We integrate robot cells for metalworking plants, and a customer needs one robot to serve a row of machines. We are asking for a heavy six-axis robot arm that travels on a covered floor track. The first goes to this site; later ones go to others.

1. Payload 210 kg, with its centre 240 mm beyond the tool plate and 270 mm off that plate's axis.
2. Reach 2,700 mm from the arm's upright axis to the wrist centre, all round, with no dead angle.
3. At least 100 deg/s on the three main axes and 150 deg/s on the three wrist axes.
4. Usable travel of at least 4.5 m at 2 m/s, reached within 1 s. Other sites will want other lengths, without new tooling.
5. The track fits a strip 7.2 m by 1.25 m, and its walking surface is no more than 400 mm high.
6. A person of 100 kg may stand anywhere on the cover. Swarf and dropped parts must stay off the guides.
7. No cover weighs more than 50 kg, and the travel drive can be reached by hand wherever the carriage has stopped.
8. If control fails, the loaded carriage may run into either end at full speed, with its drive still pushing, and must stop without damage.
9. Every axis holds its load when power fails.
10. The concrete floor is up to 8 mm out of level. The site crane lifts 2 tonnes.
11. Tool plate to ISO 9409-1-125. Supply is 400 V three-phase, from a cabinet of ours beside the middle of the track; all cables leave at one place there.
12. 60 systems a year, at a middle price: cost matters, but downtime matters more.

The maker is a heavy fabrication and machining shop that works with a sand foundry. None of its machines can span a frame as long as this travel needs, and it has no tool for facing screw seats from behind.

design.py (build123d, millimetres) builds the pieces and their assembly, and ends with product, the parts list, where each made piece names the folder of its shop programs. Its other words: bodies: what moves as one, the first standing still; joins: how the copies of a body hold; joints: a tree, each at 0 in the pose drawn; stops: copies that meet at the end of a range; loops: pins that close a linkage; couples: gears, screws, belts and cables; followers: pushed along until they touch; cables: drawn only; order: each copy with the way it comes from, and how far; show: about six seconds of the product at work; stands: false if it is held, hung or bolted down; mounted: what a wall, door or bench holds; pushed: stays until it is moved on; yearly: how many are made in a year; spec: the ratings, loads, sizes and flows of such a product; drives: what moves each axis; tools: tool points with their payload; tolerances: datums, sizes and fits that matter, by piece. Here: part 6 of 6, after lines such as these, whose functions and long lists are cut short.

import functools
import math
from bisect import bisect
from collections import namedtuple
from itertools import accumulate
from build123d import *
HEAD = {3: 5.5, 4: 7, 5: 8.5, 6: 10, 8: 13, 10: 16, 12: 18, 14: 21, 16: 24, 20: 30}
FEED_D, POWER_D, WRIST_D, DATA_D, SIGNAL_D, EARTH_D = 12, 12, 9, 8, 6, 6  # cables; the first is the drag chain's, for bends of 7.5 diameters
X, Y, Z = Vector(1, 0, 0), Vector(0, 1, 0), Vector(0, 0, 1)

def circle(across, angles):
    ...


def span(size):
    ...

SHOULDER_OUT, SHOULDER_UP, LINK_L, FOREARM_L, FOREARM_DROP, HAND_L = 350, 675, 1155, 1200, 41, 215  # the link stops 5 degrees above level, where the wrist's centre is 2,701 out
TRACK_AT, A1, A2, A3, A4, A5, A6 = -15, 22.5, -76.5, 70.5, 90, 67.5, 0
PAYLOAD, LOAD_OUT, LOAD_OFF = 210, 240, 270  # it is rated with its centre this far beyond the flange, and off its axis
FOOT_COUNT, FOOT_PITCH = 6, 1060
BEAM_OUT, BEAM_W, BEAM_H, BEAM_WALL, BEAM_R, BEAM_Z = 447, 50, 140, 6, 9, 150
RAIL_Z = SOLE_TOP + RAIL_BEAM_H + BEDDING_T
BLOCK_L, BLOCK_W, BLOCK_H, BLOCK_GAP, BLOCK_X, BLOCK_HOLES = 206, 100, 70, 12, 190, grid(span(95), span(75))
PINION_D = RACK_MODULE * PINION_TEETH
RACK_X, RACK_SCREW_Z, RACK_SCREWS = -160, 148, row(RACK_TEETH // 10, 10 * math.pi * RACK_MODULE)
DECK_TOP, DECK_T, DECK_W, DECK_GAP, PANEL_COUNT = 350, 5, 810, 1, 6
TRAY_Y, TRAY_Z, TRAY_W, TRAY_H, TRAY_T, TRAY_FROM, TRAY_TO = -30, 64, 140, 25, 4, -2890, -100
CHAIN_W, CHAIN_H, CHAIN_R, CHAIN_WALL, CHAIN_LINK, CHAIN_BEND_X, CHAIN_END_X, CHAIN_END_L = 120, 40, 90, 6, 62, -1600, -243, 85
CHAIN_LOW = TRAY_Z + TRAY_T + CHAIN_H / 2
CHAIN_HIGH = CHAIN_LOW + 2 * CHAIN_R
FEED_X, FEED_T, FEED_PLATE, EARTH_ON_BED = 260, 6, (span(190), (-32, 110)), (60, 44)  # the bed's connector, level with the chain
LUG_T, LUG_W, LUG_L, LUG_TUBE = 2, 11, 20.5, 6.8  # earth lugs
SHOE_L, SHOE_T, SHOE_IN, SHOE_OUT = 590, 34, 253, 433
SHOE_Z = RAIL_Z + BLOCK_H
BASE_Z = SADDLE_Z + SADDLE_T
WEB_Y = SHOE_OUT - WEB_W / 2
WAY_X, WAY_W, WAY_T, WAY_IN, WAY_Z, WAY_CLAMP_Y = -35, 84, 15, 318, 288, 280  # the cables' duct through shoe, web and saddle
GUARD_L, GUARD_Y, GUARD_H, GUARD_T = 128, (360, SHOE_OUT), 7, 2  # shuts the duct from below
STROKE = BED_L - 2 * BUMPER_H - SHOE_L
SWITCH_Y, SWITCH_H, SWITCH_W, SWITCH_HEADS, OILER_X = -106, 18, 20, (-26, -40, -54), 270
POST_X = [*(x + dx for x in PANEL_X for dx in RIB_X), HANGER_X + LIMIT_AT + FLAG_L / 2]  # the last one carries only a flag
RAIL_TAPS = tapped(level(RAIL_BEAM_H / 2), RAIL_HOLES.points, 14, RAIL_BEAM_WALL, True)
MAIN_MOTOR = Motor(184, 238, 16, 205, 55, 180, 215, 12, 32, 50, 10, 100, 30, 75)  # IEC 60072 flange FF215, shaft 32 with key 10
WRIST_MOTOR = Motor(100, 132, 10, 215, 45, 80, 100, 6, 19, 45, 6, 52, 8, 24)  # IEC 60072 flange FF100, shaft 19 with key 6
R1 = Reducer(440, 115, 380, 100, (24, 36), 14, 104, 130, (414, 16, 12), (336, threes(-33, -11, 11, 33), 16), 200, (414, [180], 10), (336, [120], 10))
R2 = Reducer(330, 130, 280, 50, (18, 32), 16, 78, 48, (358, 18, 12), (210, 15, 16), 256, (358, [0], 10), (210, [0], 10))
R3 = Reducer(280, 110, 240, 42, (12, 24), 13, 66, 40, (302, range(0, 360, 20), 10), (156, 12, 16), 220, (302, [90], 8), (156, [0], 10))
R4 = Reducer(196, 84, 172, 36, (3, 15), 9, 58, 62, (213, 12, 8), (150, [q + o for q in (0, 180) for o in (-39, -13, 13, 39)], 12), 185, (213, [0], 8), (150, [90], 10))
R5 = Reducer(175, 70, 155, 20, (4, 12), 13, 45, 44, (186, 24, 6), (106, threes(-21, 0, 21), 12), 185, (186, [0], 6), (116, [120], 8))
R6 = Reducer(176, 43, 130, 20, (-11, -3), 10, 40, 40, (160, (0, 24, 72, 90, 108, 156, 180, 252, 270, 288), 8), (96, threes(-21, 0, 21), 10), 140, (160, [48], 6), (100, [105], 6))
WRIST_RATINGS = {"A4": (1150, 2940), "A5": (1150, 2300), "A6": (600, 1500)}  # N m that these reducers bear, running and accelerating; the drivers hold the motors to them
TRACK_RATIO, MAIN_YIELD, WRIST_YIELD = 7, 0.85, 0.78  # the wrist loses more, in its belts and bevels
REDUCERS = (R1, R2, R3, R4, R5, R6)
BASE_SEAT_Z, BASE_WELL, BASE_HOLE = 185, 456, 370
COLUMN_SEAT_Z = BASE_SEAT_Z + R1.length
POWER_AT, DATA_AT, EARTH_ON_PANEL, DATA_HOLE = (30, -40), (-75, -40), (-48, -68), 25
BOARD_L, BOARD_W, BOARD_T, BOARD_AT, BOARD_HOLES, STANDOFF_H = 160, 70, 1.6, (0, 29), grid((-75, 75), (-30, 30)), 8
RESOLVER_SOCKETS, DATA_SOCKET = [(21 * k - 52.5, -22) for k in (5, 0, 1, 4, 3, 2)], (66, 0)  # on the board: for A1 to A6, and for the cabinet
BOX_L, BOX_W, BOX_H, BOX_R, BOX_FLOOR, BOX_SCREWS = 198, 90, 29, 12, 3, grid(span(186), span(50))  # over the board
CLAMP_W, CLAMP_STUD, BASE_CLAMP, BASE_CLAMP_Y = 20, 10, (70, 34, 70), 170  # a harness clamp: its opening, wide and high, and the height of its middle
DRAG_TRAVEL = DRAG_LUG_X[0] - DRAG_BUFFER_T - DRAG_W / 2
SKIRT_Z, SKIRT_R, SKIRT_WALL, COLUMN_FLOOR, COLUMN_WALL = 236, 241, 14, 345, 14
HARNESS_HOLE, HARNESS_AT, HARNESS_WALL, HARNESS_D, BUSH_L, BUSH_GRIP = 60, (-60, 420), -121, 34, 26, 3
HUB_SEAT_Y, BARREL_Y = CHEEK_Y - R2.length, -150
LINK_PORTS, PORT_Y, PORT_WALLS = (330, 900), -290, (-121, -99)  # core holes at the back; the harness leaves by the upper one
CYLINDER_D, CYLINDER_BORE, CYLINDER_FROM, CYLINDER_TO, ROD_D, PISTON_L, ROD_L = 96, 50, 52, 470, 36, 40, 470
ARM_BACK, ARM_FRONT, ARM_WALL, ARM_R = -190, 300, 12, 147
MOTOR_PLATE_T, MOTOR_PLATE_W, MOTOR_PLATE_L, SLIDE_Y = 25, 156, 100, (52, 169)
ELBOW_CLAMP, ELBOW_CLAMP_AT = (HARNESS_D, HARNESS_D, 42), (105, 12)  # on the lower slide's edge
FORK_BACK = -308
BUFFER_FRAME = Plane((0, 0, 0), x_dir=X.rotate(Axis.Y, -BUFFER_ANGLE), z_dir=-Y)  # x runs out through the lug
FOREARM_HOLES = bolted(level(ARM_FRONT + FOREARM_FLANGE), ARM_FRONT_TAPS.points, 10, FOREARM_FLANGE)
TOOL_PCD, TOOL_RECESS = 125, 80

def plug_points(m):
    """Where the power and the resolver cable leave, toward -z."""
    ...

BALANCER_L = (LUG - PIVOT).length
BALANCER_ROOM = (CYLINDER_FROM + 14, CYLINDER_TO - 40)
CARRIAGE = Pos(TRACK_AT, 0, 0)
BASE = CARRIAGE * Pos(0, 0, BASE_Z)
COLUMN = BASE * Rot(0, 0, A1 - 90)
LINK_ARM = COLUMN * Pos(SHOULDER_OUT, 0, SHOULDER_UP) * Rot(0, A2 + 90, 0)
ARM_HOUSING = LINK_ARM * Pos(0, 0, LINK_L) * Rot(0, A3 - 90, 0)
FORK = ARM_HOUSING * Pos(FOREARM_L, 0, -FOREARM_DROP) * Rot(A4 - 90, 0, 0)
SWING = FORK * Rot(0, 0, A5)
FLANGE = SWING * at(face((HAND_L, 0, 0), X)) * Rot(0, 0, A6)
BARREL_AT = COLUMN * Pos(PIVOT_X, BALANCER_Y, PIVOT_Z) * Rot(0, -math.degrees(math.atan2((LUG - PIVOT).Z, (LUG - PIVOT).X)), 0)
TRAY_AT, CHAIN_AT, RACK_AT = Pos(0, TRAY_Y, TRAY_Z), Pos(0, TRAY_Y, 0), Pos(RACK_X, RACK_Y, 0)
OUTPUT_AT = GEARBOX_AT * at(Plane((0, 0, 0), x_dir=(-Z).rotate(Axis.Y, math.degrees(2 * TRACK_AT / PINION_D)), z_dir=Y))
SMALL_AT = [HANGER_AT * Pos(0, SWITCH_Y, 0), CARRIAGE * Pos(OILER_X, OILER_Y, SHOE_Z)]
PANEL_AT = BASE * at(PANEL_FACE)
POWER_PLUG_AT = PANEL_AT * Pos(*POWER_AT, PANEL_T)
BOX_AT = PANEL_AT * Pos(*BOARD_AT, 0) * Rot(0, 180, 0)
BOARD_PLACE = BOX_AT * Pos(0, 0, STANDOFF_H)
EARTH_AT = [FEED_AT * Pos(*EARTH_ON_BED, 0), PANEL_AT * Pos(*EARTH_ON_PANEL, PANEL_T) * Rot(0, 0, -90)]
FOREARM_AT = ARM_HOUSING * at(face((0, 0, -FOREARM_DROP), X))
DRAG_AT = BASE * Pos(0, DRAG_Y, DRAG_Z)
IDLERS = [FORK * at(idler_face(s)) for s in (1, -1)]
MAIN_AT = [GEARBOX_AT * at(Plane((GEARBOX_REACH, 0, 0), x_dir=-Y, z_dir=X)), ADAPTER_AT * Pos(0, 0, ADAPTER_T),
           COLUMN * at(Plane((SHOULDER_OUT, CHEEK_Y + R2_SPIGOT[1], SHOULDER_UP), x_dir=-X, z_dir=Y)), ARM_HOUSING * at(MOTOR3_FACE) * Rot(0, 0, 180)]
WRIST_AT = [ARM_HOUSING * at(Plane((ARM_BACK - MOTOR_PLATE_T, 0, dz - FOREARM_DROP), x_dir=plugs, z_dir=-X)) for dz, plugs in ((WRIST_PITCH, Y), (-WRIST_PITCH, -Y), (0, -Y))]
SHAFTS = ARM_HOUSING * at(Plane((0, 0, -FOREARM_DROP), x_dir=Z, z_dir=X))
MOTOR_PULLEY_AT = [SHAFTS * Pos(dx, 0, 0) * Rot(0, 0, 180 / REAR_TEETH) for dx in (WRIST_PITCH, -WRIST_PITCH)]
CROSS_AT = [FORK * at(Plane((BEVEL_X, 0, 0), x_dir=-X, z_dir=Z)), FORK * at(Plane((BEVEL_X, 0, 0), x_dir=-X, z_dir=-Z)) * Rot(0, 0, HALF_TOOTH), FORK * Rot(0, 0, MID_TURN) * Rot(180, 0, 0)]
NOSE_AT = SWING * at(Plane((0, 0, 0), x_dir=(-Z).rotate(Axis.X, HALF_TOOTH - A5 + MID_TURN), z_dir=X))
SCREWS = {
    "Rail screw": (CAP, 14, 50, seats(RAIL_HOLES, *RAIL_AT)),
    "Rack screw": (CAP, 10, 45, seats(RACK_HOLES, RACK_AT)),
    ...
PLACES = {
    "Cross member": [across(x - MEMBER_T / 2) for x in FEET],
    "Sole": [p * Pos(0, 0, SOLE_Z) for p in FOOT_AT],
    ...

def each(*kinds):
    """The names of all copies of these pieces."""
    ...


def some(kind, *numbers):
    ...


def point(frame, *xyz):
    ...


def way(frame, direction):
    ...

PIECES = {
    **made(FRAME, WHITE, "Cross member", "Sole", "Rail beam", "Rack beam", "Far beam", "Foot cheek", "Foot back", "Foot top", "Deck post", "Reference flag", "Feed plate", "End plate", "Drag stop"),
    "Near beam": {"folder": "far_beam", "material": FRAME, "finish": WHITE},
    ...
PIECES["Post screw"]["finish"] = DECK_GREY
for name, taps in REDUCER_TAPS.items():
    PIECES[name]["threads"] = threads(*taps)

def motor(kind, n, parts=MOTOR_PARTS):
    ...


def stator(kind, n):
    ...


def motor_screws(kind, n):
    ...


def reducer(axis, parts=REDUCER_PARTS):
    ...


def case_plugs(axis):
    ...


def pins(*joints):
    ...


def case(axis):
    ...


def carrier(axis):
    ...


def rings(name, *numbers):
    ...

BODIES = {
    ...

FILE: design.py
    "A1 rotor": ["Main motor rotor-2", "A1 reducer input-1"],
    "link arm": [*each("Link arm", "Hub cover", "Grommet", "Head cover", "Link cover screw", "Port plug"), "Cable bush-2", "Balancer pin-2", "Pin washer-2", "Pin screw-2", *carrier(2), *carrier(3)],
    "A2 rotor": ["Main motor rotor-3", "A2 reducer input-1"],
    "balancer": each("Balancer barrel", "Gas bottle", "Gauge"),
    "piston": each("Balancer rod"),
    "arm": [*each("Arm housing", "Elbow buffer", "Buffer screw", "Sight plug", "Motor plate", "Motor slide", "Motor plate screw", "Elbow clamp", "Rear belt", "Forearm", "Forearm screw", "Forearm diamond pin",
                  "Seat washer", "Wrist motor screw", "A4 pulley bearing outer", "Bearing keeper", "Keeper screw", "Access plug"),
            *case(3), *case(4), *stator("Main", 4), *motor_screws("Main", 4), *(copy for n in (1, 2, 3) for copy in stator("Wrist", n))],
    "A3 rotor": ["Main motor rotor-4", "A3 reducer input-1"],
    "A4 rotor": ["Wrist motor rotor-1", "A4 motor pulley-1", "Pulley screw-1"],
    "A4 tube": each("A4 tube", "A4 pulley", "A4 reducer input", "A4 pulley bearing inner", "Circlip", "A5 pulley bearing outer", "Outer steady bearing outer", "Outer steady sleeve"),
    "fork": [*each("Fork", "Cartridge", "Cartridge screw", "Upper cover", "Lower cover", "Cheek screw", "Cheek belt", "Idler stud", "Idler screw", "Screw plug", "A4 carrier washer", "Root bearing outer", "Swing bearing outer", "A5 lid", "Lid seal"),
             *some("Cross bearing outer", 1, 2, 3, 4, 7), *some("Cross seal", 1, 2), *some("Grease plug", 1, 2, 5, 6), *carrier(4), *case(5)],
    "A5 rotor": ["Wrist motor rotor-2", "A5 motor pulley-1", "Pulley screw-2"],
    "A5 tube": each("A5 tube", "A5 pulley", "Driving bevel", "Outer steady bearing inner", "Inner steady bearing outer", "Inner steady sleeve", "A5 pulley bearing inner", "Root bearing inner", "Rod bearing outer"),
    "A5 shaft": [*each("A5 shaft", "Driven bevel"), "Pulley-1", "Shim pack-1", *some("Cross bearing inner", 1, 2), *some("Key", 3, 4)],
    "A5 input": ["A5 reducer input-1", "Input pulley-1", "Cross bearing inner-7", "Key-9"],
    "A5 idler": ["Idler roller-1"],
    "A6 idler": ["Idler roller-2"],
    "swing": [*each("Swing housing", "Trunnion", "Trunnion screw", "A6 case washer", "Swing bearing inner", "Nose bearing outer"), *some("Cross bearing outer", 5, 6), "Cross seal-3", *some("Grease plug", 3, 4), *carrier(5), *case(6)],
    "A6 rotor": ["Wrist motor rotor-3", *each("Coupling", "A6 rod", "Inner steady bearing inner", "Rod bearing inner"), "Small bevel-1", *some("Key", 1, 2)],
    "A6 shaft": ["A6 shaft-1", "Small bevel-2", "Pulley-2", "Shim pack-2", "Bevel spacer-1", *some("Cross bearing inner", 3, 4), *some("Key", 5, 6)],
    "mid shaft": ["Mid shaft-1", "Small bevel-3", "Pulley-3", "Shim pack-3", *some("Cross bearing inner", 5, 6), *some("Key", 7, 8)],
    "A6 input": ["A6 reducer input-1", "Small bevel-4", "Shim pack-4", "Nose bearing inner-1", "Key-10"],
    "flange": ["Tool flange-1", *carrier(6)],
}


def joined(how, *pairs):
    return [[a if a[-1].isdigit() else f"{a}-1", b if b[-1].isdigit() else f"{b}-1", how] for a, b in pairs]


FOOT_NUMBERS = range(1, 2 * FOOT_COUNT + 1)


def member_of(foot):
    return f"Cross member-{foot if foot <= FOOT_COUNT else 2 * FOOT_COUNT + 1 - foot}"


def beams_of(foot):
    return ("Rack beam", "Far beam") if foot <= FOOT_COUNT else ("Rail beam", "Near beam")


JOINS = [
    *joined("weld", *((beam, other) for beam in each("Rack beam", "Rail beam") for other in each("End plate")), *((beam, end) for beam in ("Far beam", "Near beam") for end in each("End plate")),
            *((f"Sole-{n}", other) for n in FOOT_NUMBERS for other in (member_of(n), beams_of(n)[0])),
            *((cheek, other) for n in FOOT_NUMBERS for cheek in some("Foot cheek", 2 * n - 1, 2 * n) for other in (f"Sole-{n}", *beams_of(n), f"Foot back-{n}", f"Foot top-{n}")),
            *((post, "Rail beam") for post in each("Deck post")), *zip(each("Reference flag"), some("Deck post", 1, 2, len(POST_X))), ("Feed plate", "Far beam"),
            *((f"Cap side-{n}", f"Cap hood-{(n + 1) // 2}") for n in range(1, 5)),
            *((other, f"Deck panel-{k // count + 1}") for kind, count in (("Deck rib", 1), ("Hook rib", 1), ("Deck spine", 2)) for k, other in enumerate(each(kind))),
            *((rib, f"Deck spine-{2 * k + n}") for kind in ("Deck rib", "Hook rib") for k, rib in enumerate(each(kind)) for n in (1, 2)),
            *(("Second hook rib", other) for other in (f"Deck panel-{PANEL_COUNT}", *some("Deck spine", 2 * PANEL_COUNT - 1, 2 * PANEL_COUNT)))),
    *joined("glue", *zip(each("Foot cap"), each("Foot top")), *zip(each("Edge strip"), each("Side band")), *((trim, f"Deck panel-{k // 2 + 1}") for k, trim in enumerate(each("Deck trim"))),
            *zip(each("Rail bedding", "Rack bedding"), ("Rack beam", "Rail beam", "Rack beam")), ("Box gasket", "Board box"),
            ("A4 pulley", "A4 tube"), ("Driving bevel", "A5 tube"), ("Coupling", "A6 rod"), ("Outer steady bearing inner", "A5 tube"), *((ring, "A6 rod") for ring in each("Inner steady bearing inner")),
            *zip(each("Inner steady bearing outer", "Outer steady bearing outer"), each("Inner steady sleeve", "Outer steady sleeve")),
            *zip(each("Small bevel"), ("A6 rod", "A6 shaft", "Mid shaft", "A6 reducer input")),
            ("Root bearing outer", "A4 reducer carrier"), ("Driven bevel", "A5 shaft"), *zip(each("Pulley", "Input pulley"), ("A5 shaft", "A6 shaft", "Mid shaft", "A5 reducer input"))),
    *joined("snap", ("Circlip", "A4 pulley")),
    *joined("press", ("Track pinion", "Gearbox output"), ("Floor bush", "Column"), *zip(each("Cable bush", "Port plug"), ("Column", "Link arm", "Link arm")), *((plug, "Fork") for plug in each("Screw plug")),
            *((ring, "Stop rod") for ring in each("Ring buffer")), ("Drag bush", "Drag stop"), *zip(each("Web dowel", "Bracket dowel"), ("Far shoe", "Far shoe", "Near shoe", "Near shoe", "Far shoe", "Far shoe")),
            *zip(each("Deck plug"), each("Deck panel") + 2 * [f"Deck panel-{PANEL_COUNT}"]), *((pin, "Saddle") for pin in pins("Base")), ("Forearm diamond pin", "Forearm"), ("Root bearing inner", "Driving bevel"),
            *zip(each("Inner steady sleeve", "Outer steady sleeve"), ("A5 tube", "A5 tube", "A4 tube")),
            *zip(each("Cross seal", "Lid seal", "Access plug"), (*each("Cartridge"), "Trunnion", "A5 lid", "Forearm", "Forearm")),
            *((pin, f"A{axis} reducer case") for axis in range(1, 7) for pin in pins(f"A{axis} case")),
            *((pin, link) for axis, link in enumerate(("Column", "Link arm", "Link arm", "Fork", "Swing housing", "Tool flange"), 1) for pin in pins(f"A{axis} carrier")),
            *(pair for name, shaft, seat in (("A4 pulley", "A4 pulley", "Arm housing"), ("A5 pulley", "A5 pulley", "A4 pulley"), ("Rod", "Small bevel-1", "Driving bevel"),
                                             ("Swing", "Trunnion", "Fork"), ("Nose", "Small bevel-4", "Swing housing")) for pair in zip(rings(name), (shaft, seat))),
            *(pair for n in range(7) for pair in zip(rings("Cross", n + 1), (("A5 shaft", "Cartridge-1"), ("A6 shaft", "Cartridge-2"), ("Mid shaft", "Trunnion"), ("A5 reducer input", "A5 lid"))[n // 2]))),
]

def hinge(name, on, moves, frame, axis=Z, limits=None, pose=0):
    joint = {"name": name, "type": "hinge", "on": on, "moves": moves, "at": point(frame, 0, 0, 0), "axis": way(frame, axis)}
    return {**joint, "range": [v - pose for v in limits]} if limits else joint


def spins(body, on, frame):
    return hinge(body, on, body, frame)


TRAVEL = [v - TRACK_AT for v in span(STROKE)]
DRAG_RANGE = list(span(2 * DRAG_TRAVEL))
JOINTS = [
    {"name": "track", "type": "slide", "on": "bed", "moves": "carriage", "at": point(CARRIAGE, 0, 0, RAIL_Z), "axis": [1, 0, 0], "range": TRAVEL},
    {"name": "drag stop", "type": "slide", "on": "carriage", "moves": "drag stop", "at": point(DRAG_AT, 0, 0, 0), "axis": [1, 0, 0], "range": DRAG_RANGE},
    # the ranges of A1 to A6 are the controller's; A1 to A3 meet their buffers 1.5 to 2 degrees beyond them
    hinge("A1", "carriage", "column", COLUMN * Pos(0, 0, COLUMN_SEAT_Z), Z, (-185, 185), A1),
    hinge("A2", "column", "link arm", LINK_ARM, Y, (-140, -5), A2),
    hinge("A3", "link arm", "arm", ARM_HOUSING * Pos(0, BARREL_Y, 0), Y, (-120, 155), A3),
    hinge("A4", "arm", "fork", FORK * Pos(FORK_BACK, 0, 0), X, (-350, 350), A4),
    hinge("A5", "fork", "swing", SWING, Z, (-125, 125), A5),
    hinge("A6", "swing", "flange", FLANGE, Z, (-350, 350), A6),
    hinge("balancer", "column", "balancer", BARREL_AT, Y),
    {"name": "piston", "type": "slide", "on": "balancer", "moves": "piston", "at": point(BARREL_AT, CYLINDER_TO, 0, 0), "axis": way(BARREL_AT, X),
     "range": [BALANCER_ROOM[0] + ROD_L - BALANCER_L, BALANCER_ROOM[1] + ROD_L - PISTON_L - BALANCER_L]},
    spins("track pinion", "carriage", OUTPUT_AT), spins("track rotor", "carriage", MAIN_AT[0]),
    spins("A1 rotor", "column", MAIN_AT[1]), spins("A2 rotor", "column", MAIN_AT[2]), spins("A3 rotor", "arm", MAIN_AT[3]),
    spins("A4 tube", "arm", SHAFTS), spins("A4 rotor", "arm", MOTOR_PULLEY_AT[0]),
    spins("A5 input", "fork", FORK), spins("A5 shaft", "fork", CROSS_AT[0]), spins("A5 tube", "fork", SHAFTS), spins("A5 rotor", "arm", MOTOR_PULLEY_AT[1]),
    spins("A5 idler", "fork", IDLERS[0]), spins("A6 idler", "fork", IDLERS[1]),
    spins("A6 input", "swing", NOSE_AT), spins("mid shaft", "swing", CROSS_AT[2]), spins("A6 shaft", "fork", CROSS_AT[1]), spins("A6 rotor", "fork", SHAFTS),
]


def geared(follows, drive, ratio, *between, **more):
    return {"follows": follows, "drive": drive, "ratio": ratio, "between": list(between), **more}


def belted(follows, drive, belt, *between, **more):
    return {"follows": follows, "drive": drive, "between": list(between), "belt": belt, **more}


def reduced(follows, axis):
    return geared(follows, f"A{axis}", REDUCERS[axis - 1].ratio, *reducer(axis, ("input", "discs")), unit=True)


COUPLES = [
    geared("track pinion", "track", 360 / (math.pi * PINION_D), "Track pinion-1", "Rack-1"),
    geared("track rotor", "track pinion", TRACK_RATIO, "Gearbox input-1", "Gearbox output-1", unit=True),
    reduced("A1 rotor", 1), reduced("A2 rotor", 2), reduced("A3 rotor", 3), reduced("A4 tube", 4), reduced("A5 input", 5), reduced("A6 input", 6),
    belted("A4 rotor", "A4 tube", "Rear belt-1", "A4 motor pulley-1", "A4 pulley-1"),
    belted("A5 shaft", "A5 input", "Cheek belt-1", "Pulley-1", "Input pulley-1"),
    belted("A5 idler", "A5 input", "Cheek belt-1", "Idler roller-1", "Input pulley-1", crossed=True),
    geared("A5 tube", "A5 shaft", 1, "Driving bevel-1", "Driven bevel-1"),
    belted("A5 rotor", "A5 tube", "Rear belt-2", "A5 motor pulley-1", "A5 pulley-1"),
    geared("mid shaft", "A6 input", -1, "Small bevel-3", "Small bevel-4"),
    belted("A6 shaft", "mid shaft", "Cheek belt-2", "Pulley-2", "Pulley-3"),  # this shaft also makes one turn with each of A5
    belted("A6 idler", "mid shaft", "Cheek belt-2", "Idler roller-2", "Pulley-3", crossed=True),
    geared("A6 rotor", "A6 shaft", 1, "Small bevel-1", "Small bevel-2"),
]


def drive(joint, kind, n, gain, speed, **more):
    m, share = (MAIN_MOTOR, MAIN_YIELD) if kind == "Main" else (WRIST_MOTOR, WRIST_YIELD)
    rated, peak = (min(int(round(torque * gain * share, -1)), most) for torque, most in zip((m.rated, m.peak), WRIST_RATINGS.get(joint, (math.inf, math.inf))))
    return {"joint": joint, "by": motor(kind, n, ("stator", "rotor")), "rated": rated, "peak": peak, "speed": speed, "brake": True, **more}


# A2: the balancer gives up to 5.5 kN m of the 9.4 that arm and payload ask at full reach. A6 turns with A5 as well as with A4
DRIVES = [drive("track", "Main", 1, TRACK_RATIO * 2000 / PINION_D, 2000), drive("A1", "Main", 2, R1.ratio, 123), drive("A2", "Main", 3, R2.ratio, 115), drive("A3", "Main", 4, R3.ratio, 112),
          drive("A4", "Wrist", 1, R4.ratio, 179), drive("A5", "Wrist", 2, R5.ratio, 172, **{"with": "A4"}), drive("A6", "Wrist", 3, R6.ratio, 219, **{"with": "A4"})]


def put(names, direction=None, travel=None, frame=Location()):
    step = {"put": [n if n[-1].isdigit() or n[0] == "@" else f"{n}-1" for n in ([names] if isinstance(names, str) else names)]}
    return {**step, "from": way(frame, direction), "travel": travel} if direction is not None else step


def along_axis(names, travel, side=1):
    """Steps that bring copies in along their own z, those together that come the same way."""
    ways = {}
    for name in names:
        kind, n = name.rsplit("-", 1)
        ways.setdefault(tuple(way(PLACES[kind][int(n) - 1], side * Z)), []).append(name)
    return [{"put": copies, "from": list(direction), "travel": travel} for direction, copies in ways.items()]


def fasten(*kinds):
    names = [name for kind in kinds for name in (each(kind) if isinstance(kind, str) else kind)]
    return along_axis(names, max(SCREWS[name.rsplit("-", 1)[0]][2] for name in names) + 10)


def group(name, *steps):
    return {"group": name, "steps": list(steps)}


def key(n):
    return put(f"Key-{n}", X, 10, PLACES["Key"][n - 1])


def cross_group(name, k, housing, shaft, bevel, *spacer):
    frame = CROSS_AT[k]
    return group(name, put(housing), put(f"Cross seal-{k + 1}", Z, 30, frame), put(shaft, Z, 120, frame), put(rings("Cross", 2 * k + 1), -Z, 70, frame), put(rings("Cross", 2 * k + 2), Z, 50, frame),
                 *(put(ring, -Z, 60, frame) for ring in (*spacer, f"Shim pack-{k + 1}")), key(3 + 2 * k), key(4 + 2 * k), put(bevel, -Z, 60, frame))


def reducer_group(axis, *steps):
    return group(f"reducer {axis}", put(reducer(axis)), *along_axis(pins(f"A{axis} case") + case_plugs(axis), 20), *steps)


def with_pins(piece, *joints):
    """A group's first steps: the bare piece lies on the press, and takes its pins."""
    return [put(piece), *along_axis(pins(*joints), 20)]


UNDER_BLOCKS = [name for name, p in zip(each("Rail screw"), PLACES["Rail screw"]) if abs(abs(p.position.X - TRACK_AT) - BLOCK_X) < BLOCK_L / 2 + HEAD[RAIL_TAPS.d]]
ORDER = [
    put(each("Levelling screw")), put(each("Levelling nut"), Z, 90),
    group("frame", put(each("Cross member")), put(each("Sole"), Z, 40), put(each("Rack beam", "Rail beam"), Z, 150), put(each("Foot cheek"), Z, 250), put(["Far beam", "Near beam"], Z, 220),
          put(each("Foot back"), Z, 250), put(each("Foot top", "Deck post"), Z, 250), put(each("Reference flag", "Feed plate"), Y, 30), *along_axis(each("End plate"), 50)),
    put("@frame", Z, 140),
    *({"put": each(kind)[k * FOOT_COUNT:(k + 1) * FOOT_COUNT], "path": [[0, 0, 34], [0, y, 0]]} for kind in ("Anchor washer", "Lock nut") for k, y in enumerate((70, -70))),
    *along_axis(each("Bumper"), 130), *fasten("Bumper screw"),
    {"put": each("Rail bedding", "Rack bedding"), "in_place": "poured"},
    put("Chain tray", Z, 260), *fasten("Tray screw"), put(each("Guide rail", "Guide block"), Z, 140),
    *fasten([name for name in each("Rail screw") if name not in UNDER_BLOCKS]), {**fasten(UNDER_BLOCKS)[0], "aside": {name: [4 * BLOCK_X, 0, 0] for name in each("Guide block")}},
    {"put": ["Rack-1"], "path": [[0, -20, 0], [0, 0, 240]]}, {"put": each("Rack screw"), "path": [[0, -60, 0], [0, 0, 240]]},
    put(["Cable chain", "Chain end"], Z, 260), *fasten("Anchor screw"), put(each("Anchor nut"), -Z, 20), put(each("Roller axle", "Chain roller"), Y, 20),
    put(["Power connector", "Earth lug"], Y, 100), *fasten(some("Connector screw", 1, 2, 3, 4), ["Earth screw-1"]),
    group("near shoe", put("Near shoe"), put(some("Web dowel", 3, 4), Z, 20)),
    group("track drive", put("Far shoe"), put(some("Web dowel", 1, 2), Z, 20), put(each("Bracket dowel"), -Y, 20), put("Drive bracket", -Y, 50), *fasten("Bracket screw"), put(each("Gearbox housing", "Gearbox output", "Gearbox input"), -Y, 100), *fasten("Gearbox screw"),
          put("Track pinion", Y, 60), put(motor("Main", 1), X, 80), *fasten(motor_screws("Main", 1)), put(["Lubricator", "Chain hanger", "Cable guard", "Way clamp"], -Z, 40), put("Reference switch", -Z, 40),
          *fasten("Switch screw", "Hanger screw", "Guard screw")),
    put(["@track drive", "@near shoe"], Z, 260), *fasten("Block screw", "Chain screw", "Shoe plug"), put(each("Deck shim"), Z, 50),
    *(step for n in range(1, PANEL_COUNT + 1) for step in (group(f"deck {n}", put(f"Deck panel-{n}"), put([each("Deck rib", "Second hook rib")[n - 1], f"Hook rib-{n}"], -Z, 40), put(some("Deck spine", 2 * n - 1, 2 * n), -Z, 40),
                                                                 put(some("Deck trim", 2 * n - 1, 2 * n), Z, 20)), put(f"@deck {n}", Z, 100))),
    put(each("Hook screw"), Z, 60), put(each("Deck plug"), Z, 10),
    *fasten("Post screw"), put(each("Side band"), Z, 100), *fasten("Band screw"), put(each("Edge strip"), Z, 40), put(each("Foot cap"), Z, 20),
    put(each("Web", "Duct web"), Z, 40), group("saddle", *with_pins("Saddle", "Base")), put("@saddle", Z, 30), *fasten("Web screw"), put(each("Base clamp", "Grease nipple"), Z, 25),
    *(step for n, out in ((1, X), (2, -X)) for step in (group(f"cap {n}", put(f"Cap hood-{n}"), put(f"Cap side-{2 * n - 1}", out.cross(Z), 20), put(f"Cap side-{2 * n}", Z.cross(out), 20)), put(f"@cap {n}", out, 240))),
    *fasten("Cap screw"),
    group("box", put("Board box"), put(each("Lead grommet"), Z, 10, BOX_AT), put("Box gasket", -Z, 10, BOX_AT)),
    group("panel", put("Connector plate"), put(["Power connector-2", "Data connector", "Earth lug-2"], Z, 40, PANEL_AT), *fasten(some("Connector screw", 5, 6, 7, 8), ["Earth screw-2"]),
          put(each("Standoff", "Connector nut"), -Z, 20, PANEL_AT), put("Resolver board", -Z, 20, PANEL_AT), *fasten("Board screw"), put("@box", Z, 30, BOX_AT), *fasten("Box screw")),
    *(reducer_group(axis) for axis in range(1, 6)),
    group("drag stop", put("Drag stop"), put("Drag bush", X, 60)),
    group("turret", *with_pins("Column", "A1 carrier"), put("Floor bush", -Z, 130), *along_axis(["Cable bush-1", "Reducer plug-8"], 40), put("Motor stool", -Z, 220), *fasten("Stool screw"), put("Motor adapter", Z, 380), *fasten("Adapter screw"),
          put("@reducer 1", -Z, 240), *fasten("A1 carrier screw"), put("Base", -Z, 140), *fasten("A1 case screw"),
          put(["@drag stop", *each("Ring buffer")], Y, 130), put("Stop rod", X, 290), *fasten("Rod screw"),
          *along_axis(each("Base buffer"), 15), *fasten("Stop screw"), put("@panel", Z, 50, PANEL_AT), *fasten("Plate screw")),
    put("@turret", Z, 110),
    *({"put": each("Base screw")[3 * k:3 * k + 3], "path": [[0, 0, 60], [x, y, 0]]} for k, (x, y) in enumerate(circle(1000, 4))),
    put(motor("Main", 2), Z, 420), *fasten(motor_screws("Main", 2)), put("@reducer 2", -Y, 200, COLUMN), put("Shoulder buffer", -Y, 200, COLUMN), *fasten("A2 case screw", "Shoulder screw"),
    put(motor("Main", 3), Y, 300, COLUMN), *fasten(motor_screws("Main", 3)),
    group("link arm", *with_pins("Link arm", "A2 carrier", "A3 carrier")), put("@link arm", -Y, 200, COLUMN), *fasten("A2 carrier screw"), *along_axis(["Cable bush-2", "Port plug-1"], 35),
    put("Hub cover", -Y, 80, COLUMN), *fasten(some("Link cover screw", *range(1, 7))), put("Grommet", -Y, 80, COLUMN),
    put(each("Balancer pin"), -Y, 40, COLUMN), put(each("Balancer barrel", "Balancer rod", "Gas bottle", "Gauge"), -Y, 300, COLUMN), put(each("Pin washer"), -Y, 20, COLUMN), *fasten("Pin screw"),
    group("A4 line", put("A4 tube"), put("A4 pulley", -Z, 70, SHAFTS), put(rings("A4 pulley"), Z, 1000, SHAFTS), put("Circlip", Z, 1000, SHAFTS), put(rings("A5 pulley"), -Z, 20, SHAFTS)),
    group("A5 line", put("A5 tube"), put(rings("Outer steady"), Z, 600, SHAFTS), put("Outer steady sleeve", Z, 600, SHAFTS), put("A5 pulley", -Z, 60, SHAFTS)),
    group("A6 line", put("A6 rod"), *(put(names, Z, travel, SHAFTS) for n, travel in ((1, 800), (2, 420)) for names in (rings("Inner steady", n), f"Inner steady sleeve-{n}")),
          key(1), key(2), put("Coupling", -Z, 40, SHAFTS)),
    *(group(f"{axis} motor", put(motor("Wrist", n)), put(f"{axis} motor pulley", Z, 60, SHAFTS), *fasten([f"Pulley screw-{n}"]), put(f"Motor slide-{n}", Z, 80, SHAFTS), *fasten(motor_screws("Wrist", n)))
      for n, axis in ((1, "A4"), (2, "A5"))),
    group("forearm", *with_pins("Forearm", "Forearm")),
    group("driving bevel", put("Driving bevel"), put(rings("Rod"), Z, 30, SHAFTS), put(rings("Root"), -Z, 20, SHAFTS), put("Small bevel-1", Z, 40, SHAFTS)),
    group("elbow", put("Arm housing"), put("@reducer 3", -Y, 280, ARM_HOUSING), *fasten("A3 case screw"), put(motor("Main", 4), Y, 80, ARM_HOUSING), *fasten(motor_screws("Main", 4)),
          put("Elbow buffer", BUFFER_FRAME.x_dir, 70, ARM_HOUSING), *along_axis(each("Sight plug"), 30), *fasten("Buffer screw"), put("@forearm", Z, 30, SHAFTS),
          *({"put": [name], "path": [way(FOREARM_AT, 20 * Z), way(FOREARM_AT, Vector(at) / 4)]} for name, at in zip(each("Seat washer"), FOREARM_HOLES.points)), *along_axis(each("Forearm screw"), 620),
          put("@reducer 4", Z, 120, SHAFTS), *fasten("A4 case screw"),
          put("@A4 line", -Z, 1050, SHAFTS), {"put": ["Bearing keeper-1"], "path": [way(SHAFTS, -4 * Z), way(PLACES["Bearing keeper"][0], 70 * Y), way(SHAFTS, -70 * Z)]}, *fasten("Keeper screw"),
          put("@A5 line", -Z, 1150, SHAFTS), put("@A6 line", -Z, 1200, SHAFTS),
          put("@A4 motor", -Z, 80, SHAFTS), put("@A5 motor", -Z, 80, SHAFTS), {"put": each("Rear belt"), "in_place": "wound"}, *fasten(some("Motor plate screw", *range(1, 9))), *along_axis(each("Elbow clamp"), 20),
          put("Motor plate", -Z, 300, SHAFTS), *fasten(some("Motor plate screw", *range(9, 13))), put(motor("Wrist", 3), -Z, 320, SHAFTS), *fasten(motor_screws("Wrist", 3)),
          put("@driving bevel", Z, 90, SHAFTS)),
    put("@elbow", Y, 130, ARM_HOUSING), *fasten("A3 carrier screw"), put("Head cover", -Y, 120, COLUMN), *fasten(some("Link cover screw", *range(7, 13))),
    group("fork", *with_pins("Fork", "A4 carrier")), put("@fork", X, 100, FORK), *along_axis(each("A4 carrier washer"), 100), *fasten("A4 carrier screw"), *along_axis(each("Screw plug", "Access plug"), 35),
    cross_group("A5 cartridge", 0, "Cartridge-1", "A5 shaft", "Driven bevel"), put("@A5 cartridge", Z, 120, FORK),
    cross_group("A6 cartridge", 1, "Cartridge-2", "A6 shaft", "Small bevel-2", "Bevel spacer"), put("@A6 cartridge", -Z, 110, FORK), *fasten("Cartridge screw"),
    group("nose bevel", put("Small bevel-4"), put(rings("Nose"), X, 20, SWING)),
    group("flange", *with_pins("Tool flange", "A6 carrier")), reducer_group(6, put("@flange", X, 30, SWING), *fasten("A6 carrier screw"), put("Shim pack-4", -X, 40, SWING), key(10)),
    group("swing", *with_pins("Swing housing", "A5 carrier"), put("@nose bevel", X, 150, SWING), put("@reducer 6", X, 150, SWING), *along_axis(each("A6 case washer"), 20), *fasten("A6 case screw")),
    put("@swing", X, 220, SWING), put("@reducer 5", Z, 120, FORK), *fasten("A5 carrier screw"),
    group("lid", put("A5 lid"), put(rings("Cross", 7), -Z, 20, FORK), put("Lid seal", Z, 15, FORK)), put("@lid", Z, 60, FORK), *fasten("A5 case screw", "Grease plug"), key(9),
    group("swing bearing", put("Trunnion"), put(rings("Swing"), Z, 50, FORK)), cross_group("trunnion", 2, "@swing bearing", "Mid shaft", "Small bevel-3"), put("@trunnion", -Z, 110, FORK), *fasten("Trunnion screw"),
    *along_axis(each("Pulley", "Input pulley"), 40), {"put": each("Cheek belt"), "in_place": "wound"},
    *(put([f"Idler stud-{n}", f"Idler roller-{n}"], Z, 40, frame) for n, frame in enumerate(IDLERS, 1)), *fasten("Idler screw"), *along_axis(each("Upper cover", "Lower cover"), 30), *fasten("Cheek screw"),
]


def legs(body, frame, *corners):
    return [(body, (frame * Pos(*corner)).position) for corner in corners]


def beside(path, across, u, v):
    """A way that runs beside this one."""
    ways = [(b - a).normalized() for (_, a), (_, b) in zip(path, path[1:])]
    side = (across - ways[0] * across.dot(ways[0])).normalized()
    shift, out = side * u + ways[0].cross(side) * v, []
    for (body, corner), before, after in zip(path, [ways[0], *ways], [*ways, ways[-1]]):
        mitre = (before + after).normalized()
        out.append((body, corner + shift - before * (shift.dot(mitre) / before.dot(mitre))))
        shift -= mitre * (2 * shift.dot(mitre))
    return out


def cable(d, path, finish="black rubber"):
    """Straights and arcs along the corners of a way; each arc is as wide as its straights allow."""
    runs = [b - a for (_, a), (_, b) in zip(path, path[1:])]
    halves = [0, *(math.tan(math.radians(a.get_angle(b) / 2)) for a, b in zip(runs, runs[1:])), 0]
    room = [0.97 * run.length / (a + b + 1e-6) for run, a, b in zip(runs, halves, halves[1:])]
    through = [(*path[0], runs[0])]
    for k, (body, corner) in enumerate(path[1:-1]):
        reach = halves[k + 1] * min(room[k], room[k + 1], BEND_MOST)
        through += [(body, corner + run.normalized() * side * reach, run) for side, run in ((-1, runs[k]), (1, runs[k + 1]))] if reach > 1 else [(body, corner, runs[k])]
    through.append((*path[-1], runs[-1]))
    return {"d": d, "finish": finish, "through": [[body, [round(v, 2) for v in spot], [round(v, 4) for v in run.normalized()]] for body, spot, run in through]}


def plugged(body, frame, m, n, lead):
    """The last straight into one of a motor's two plugs."""
    x, y, z = plug_points(m)[n]
    return legs(body, frame, (x, y, z - lead), (x, y, z))


# the cables' ways
BEND_MOST, FIXED, BUNDLE_R, HUB_OUT_Y, EARTH_UNDER_Z = CHAIN_R, Location(), 11.5, -436, 70
LOOP_R = CHAIN_R / math.cos(math.radians(15))
LOOP = legs("bed", CHAIN_AT, *((CHAIN_BEND_X - y, 0, CHAIN_LOW + CHAIN_R - x) for x, y in circle(2 * LOOP_R, range(15, 180, 30))))
CHAIN_WAY = [*legs("bed", FIXED, (FEED_X, BEAM_OUT + FEED_T, CHAIN_LOW), (FEED_X, TRAY_Y, CHAIN_LOW), (TRAY_TO + 50, TRAY_Y, CHAIN_LOW)),
             *LOOP, *legs("carriage", CARRIAGE, (CHAIN_END_X - CHAIN_END_L, TRAY_Y, CHAIN_HIGH), (CHAIN_END_X + 20, TRAY_Y, CHAIN_HIGH))]
# in the chain the cables lie side by side, each this far from its middle
ARM_LANES, DATA_LANE, EARTH_LANE, TRACK_LANES, SWITCH_LANE = (-43.5, -29.5, -15.5, -1.5), 10, 18, (28.5, 39), 45
DUCT_X, DUCT_Z = WAY_X - (ARM_LANES[0] - FEED_D / 2 + EARTH_LANE + EARTH_D / 2) / 2, SHOE_Z - GUARD_H + GUARD_T + FEED_D / 2
DUCT_WAY = legs("carriage", CARRIAGE, (CHAIN_END_X + 80, TRAY_Y, WAY_Z), (DUCT_X, TRAY_Y, WAY_Z), (DUCT_X, WAY_IN - 22, WAY_Z), (DUCT_X, GUARD_Y[0] - 18, DUCT_Z), (DUCT_X, WEB_Y, DUCT_Z),
                (DUCT_X, WEB_Y, SHOE_Z + SHOE_T + 2), (DUCT_X, WEB_Y, BASE_Z - 4))
# a free loop of 900 in the base takes the turn of A1, and one of 1,300 behind the elbow, in a corrugated hose, the swing of A3
A1_WAY = [*legs("carriage", POWER_PLUG_AT, (0, 0, 0), (0, 0, -70)),
          *legs("carriage", BASE, *((x, y, BASE_CLAMP[2]) for x, y in ((0, 230), (0, 20), (-210, 20), (-210, -170), (0, -170), (0, 0))), (0, 0, BASE_SEAT_Z - 15)), *legs("column", COLUMN, (0, 0, COLUMN_FLOOR))]
CLAMP_X, CLAMP_Y, CLAMP_Z = ARM_BACK - ELBOW_CLAMP_AT[1], -MOTOR_PLATE_W / 2 - ELBOW_CLAMP[2], -FOREARM_DROP - ELBOW_CLAMP_AT[0]
ELBOW_LOOP = [*legs("link arm", LINK_ARM, (PORT_WALLS[1] - BUSH_L - 10, PORT_Y, LINK_PORTS[1]), (-420, PORT_Y, LINK_PORTS[1])),
              *legs("arm", ARM_HOUSING, (-760, -360, -170), (-760, -110, -280), (CLAMP_X, CLAMP_Y, -280), (CLAMP_X, CLAMP_Y, CLAMP_Z - CLAMP_W))]
LINK_WAY = [*legs("column", COLUMN, (0, 0, HARNESS_AT[1]), (HARNESS_AT[0], -85, HARNESS_AT[1]), (HARNESS_AT[0], HUB_OUT_Y, HARNESS_AT[1]), (SHOULDER_OUT, HUB_OUT_Y, SHOULDER_UP)),
            *legs("link arm", LINK_ARM, (0, -262, 0), (20, PORT_Y, 400), (20, PORT_Y, LINK_PORTS[1])), *ELBOW_LOOP,
            *legs("arm", ARM_HOUSING, (CLAMP_X, CLAMP_Y, -FOREARM_DROP), (CLAMP_X - 70, CLAMP_Y, -FOREARM_DROP))]


def feeder(d, lane, plug=None):
    """From the bed's connector through the chain and the carriage's duct to the base."""
    path = beside(CHAIN_WAY + DUCT_WAY, X, lane, 0)
    return cable(d, path + (plug or [("carriage", path[-1][1] + Z * (POWER_PLUG_AT.position.Z - BASE_Z - 14))]))


def earth(lane):
    """From the lug on the bed to the lug on the connector plate."""
    bed, plate = (legs(body, frame, (LUG_L, 0, LUG_TUBE / 2), (LUG_L + lead, 0, LUG_TUBE / 2)) for body, frame, lead in zip(("bed", "carriage"), EARTH_AT, (50, 22)))
    _, _, *path, (_, top) = beside(CHAIN_WAY + DUCT_WAY, X, lane, 0)
    x, y, _ = bed[1][1]
    under = legs("bed", FIXED, (x, y, EARTH_UNDER_Z), (x, TRAY_Y - lane, EARTH_UNDER_Z), (TRAY_TO + 130, TRAY_Y - lane, EARTH_UNDER_Z))
    return cable(EARTH_D, [*bed, *under, *path, ("carriage", top + Z * 16), *plate[::-1]], "green plastic")


def to_track_motor(d, lane, n):
    """It crosses under the arm's cables and over the chain's rollers, and drops beside them."""
    tail = plugged("carriage", MAIN_AT[0], MAIN_MOTOR, n, 90 + 70 * n)
    x, y, z = RACK_X + 40 - 50 * n, tail[0][1].Y, CHAIN_HIGH - 14 * n
    return cable(d, beside(CHAIN_WAY, X, lane, 0) + legs("carriage", CARRIAGE, (x, TRAY_Y - lane, z), (x + 90, y, z), (x + 140, y, z)) + tail)


def to_motor(axis, d, spot, *tail):
    """A power cable begins at the back of the base's connector, a resolver's at the board."""
    path = beside(A1_WAY if axis < 3 else A1_WAY + LINK_WAY, -X, *spot)
    if d == SIGNAL_D:
        path[:2] = legs("carriage", BOARD_PLACE, *((*RESOLVER_SOCKETS[axis - 1], BOARD_T + z) for z in (8, 24, 60)))
    return cable(d, path + [corner for part in tail for corner in part])


RING = circle(2 * BUNDLE_R, 7)
REAR_X = ARM_BACK - MOTOR_PLATE_T - WRIST_MOTOR.length - WRIST_MOTOR.cap - 30


def behind(z, y):
    """Round the back of the wrist's motors."""
    return legs("arm", ARM_HOUSING, (REAR_X, CLAMP_Y - 8, z), (REAR_X, y, z))


def to_top_motor(d, spot, n, z, lead):
    y, _, plug = plug_points(WRIST_MOTOR)[n]
    turn = legs("arm", ARM_HOUSING, (ARM_BACK - MOTOR_PLATE_T - plug + lead, y, z))
    return to_motor(4, d, spot, behind(z, y), turn, plugged("arm", WRIST_AT[0], WRIST_MOTOR, n, lead))


# Supply, from the cabinet's seven servo drivers (400 V, 600 V link), through the connector on the bed:
#   track, A1, A2 and A3: 3 phases, 20 A and 50 A peak, each in a cable of 4 x 2.5 with a pair for its brake (24 V, 1.5 A)
#   A4, A5 and A6: 6 A and 18 A peak, in one cable to the base and one of 4 x 1.5 each from there, brakes 24 V, 0.8 A
#   24 V, 0.15 A and RS-485 to the resolver board: each of the arm's six resolvers has a converter and an amplifier of its own there, and all six angles go out every 125 microseconds
#   the track's resolver and its switch (24 V; a head for the reference, and one for each limit) go straight to the cabinet
#   earth: a 10 mm2 wire from the bed's lug to the base's; each motor's cable earths the link that the motor is bolted to; the straps to the link arm and the wrist are left out
# The cabinet holds the fuses, and its drivers trip on overload. The stop buttons, on it and its pendant, open both contactors of the drivers and drop the brakes' 24 V.
CABLES = [
    *(feeder(FEED_D, lane) for lane in ARM_LANES),
    earth(EARTH_LANE),
    feeder(DATA_D, DATA_LANE, legs("carriage", PANEL_AT, (-DUCT_X - DATA_LANE, -112, 38), (DATA_AT[0], -100, 26), (DATA_AT[0], DATA_AT[1] - 13, 26))),
    *(to_track_motor(d, lane, n) for n, (d, lane) in enumerate(zip((FEED_D, SIGNAL_D), TRACK_LANES))),
    cable(4, beside(CHAIN_WAY, X, SWITCH_LANE, 0) + legs("carriage", SMALL_AT[0], (90, TRAY_Y - SWITCH_LANE - SWITCH_Y, -9), (90, 0, -9), (20, 0, -9))),
    cable(HARNESS_D, ELBOW_LOOP, "black plastic"),
    *(cable(CHAIN_WALL * 2, beside([*legs("bed", CHAIN_AT, (CHAIN_BEND_X, 0, CHAIN_LOW)), *LOOP, CHAIN_WAY[-2]], Y, u, 0), "black plastic") for u in span(CHAIN_W - 2 * CHAIN_WALL)),  # the chain's rolling part
    cable(SIGNAL_D, legs("carriage", PANEL_AT, (*DATA_AT, -12), (*DATA_AT, -65)) + legs("carriage", BOX_AT, *((*DATA_SOCKET, z) for z in (65, BOX_H + 4, STANDOFF_H + BOARD_T + 8)))),
    *(to_motor(1, d, (27, v), plugged("column", MAIN_AT[1], MAIN_MOTOR, n, 60)) for n, (d, v) in enumerate(((POWER_D, -5), (SIGNAL_D, 7)))),
    *(to_motor(2, d, (-27, v), legs("column", COLUMN, (70, -36 + v, 415 - v), (110, 100 + 2 * v, 560)), plugged("column", MAIN_AT[2], MAIN_MOTOR, n, 110)) for n, (d, v) in enumerate(((POWER_D, -5), (SIGNAL_D, 7)))),
    *(to_motor(3, d, spot, behind(z, 80), plugged("arm", MAIN_AT[3], MAIN_MOTOR, n, 120)) for n, (d, spot, z) in enumerate(((POWER_D, (0, 0), -FOREARM_DROP), (SIGNAL_D, RING[5], -31)))),
    to_top_motor(WRIST_D, RING[6], 0, -20, 46), to_top_motor(SIGNAL_D, RING[0], 1, -9, 30),
    *(to_motor(5 + k, d, RING[4 - 2 * k - n], plugged("arm", WRIST_AT[k + 1], WRIST_MOTOR, n, 32)) for k in range(2) for n, d in enumerate((WRIST_D, SIGNAL_D))),
]

SHOW = [
    {"move": {"track": -1300, "A1": -25, "A2": 24, "A3": 8, "A4": -90, "A5": -150, "A6": 45}, "seconds": 1.6},
    {"move": {"A2": -6, "A3": -4, "A5": -100}, "seconds": 0.8},
    {"move": {"track": 1400, "A1": 135, "A6": -135}, "seconds": 1.9},
    {"move": {"A2": 24, "A3": 8, "A5": -150}, "seconds": 0.7},
    {"move": {name: 0 for name in ("track", "A1", "A2", "A3", "A4", "A5", "A6")}, "seconds": 1.6},
]
ARM_GRAMS, TRACK_GRAMS = 1070000, 1750000  # the track's mass is an estimate: 250 kg a metre of bed, and 300 kg of carriage

product = {
    "name": "Six-axis heavy arm on a covered floor track",
    "yearly": 60,
    "pieces": PIECES,
    "bodies": BODIES,
    "joins": JOINS,
    "joints": JOINTS,
    "stops": [*({"joint": "track", "at": end, "between": ["Far shoe-1", bumper]} for end, bumper in zip(TRAVEL, some("Bumper", 3, 2))),
              *({"joint": "drag stop", "at": end, "between": ["Drag stop-1", ring]} for end, ring in zip(DRAG_RANGE, some("Ring buffer", 2, 1)))],
    "followers": [{"joint": "drag stop", "between": ["Drag stop-1", "Column-1"], "pushed": True}],
    "loops": [{"between": ["piston", "link arm"], "at": point(BARREL_AT, BALANCER_L, 0, 0), "axis": way(COLUMN, Y)}],
    "couples": COUPLES,
    "drives": DRIVES,
    "tools": [{"on": "Tool flange-1", "at": point(FLANGE, LOAD_OFF, 0, LOAD_OUT), "payload_kg": PAYLOAD}],
    "cables": CABLES,
    "order": ORDER,
    # the carriage is screwed together on the bench, its dowel holes are reamed through, and its pieces stay a set
    "tolerances": {"together": [["Saddle", "Web"], ["Web", "Near shoe"], ["Saddle", "Near shoe"], ["Saddle", "Duct web"], ["Duct web", "Far shoe"], ["Saddle", "Far shoe"], ["Drive bracket", "Far shoe"]]},
    "show": SHOW,
    "stands": False,
    "mounted": each("Levelling screw"),
    "spec": {"grams": ARM_GRAMS + TRACK_GRAMS, "volts": 400, "mates": [["Tool flange-1", f"PCD {TOOL_PCD}"]]},
}
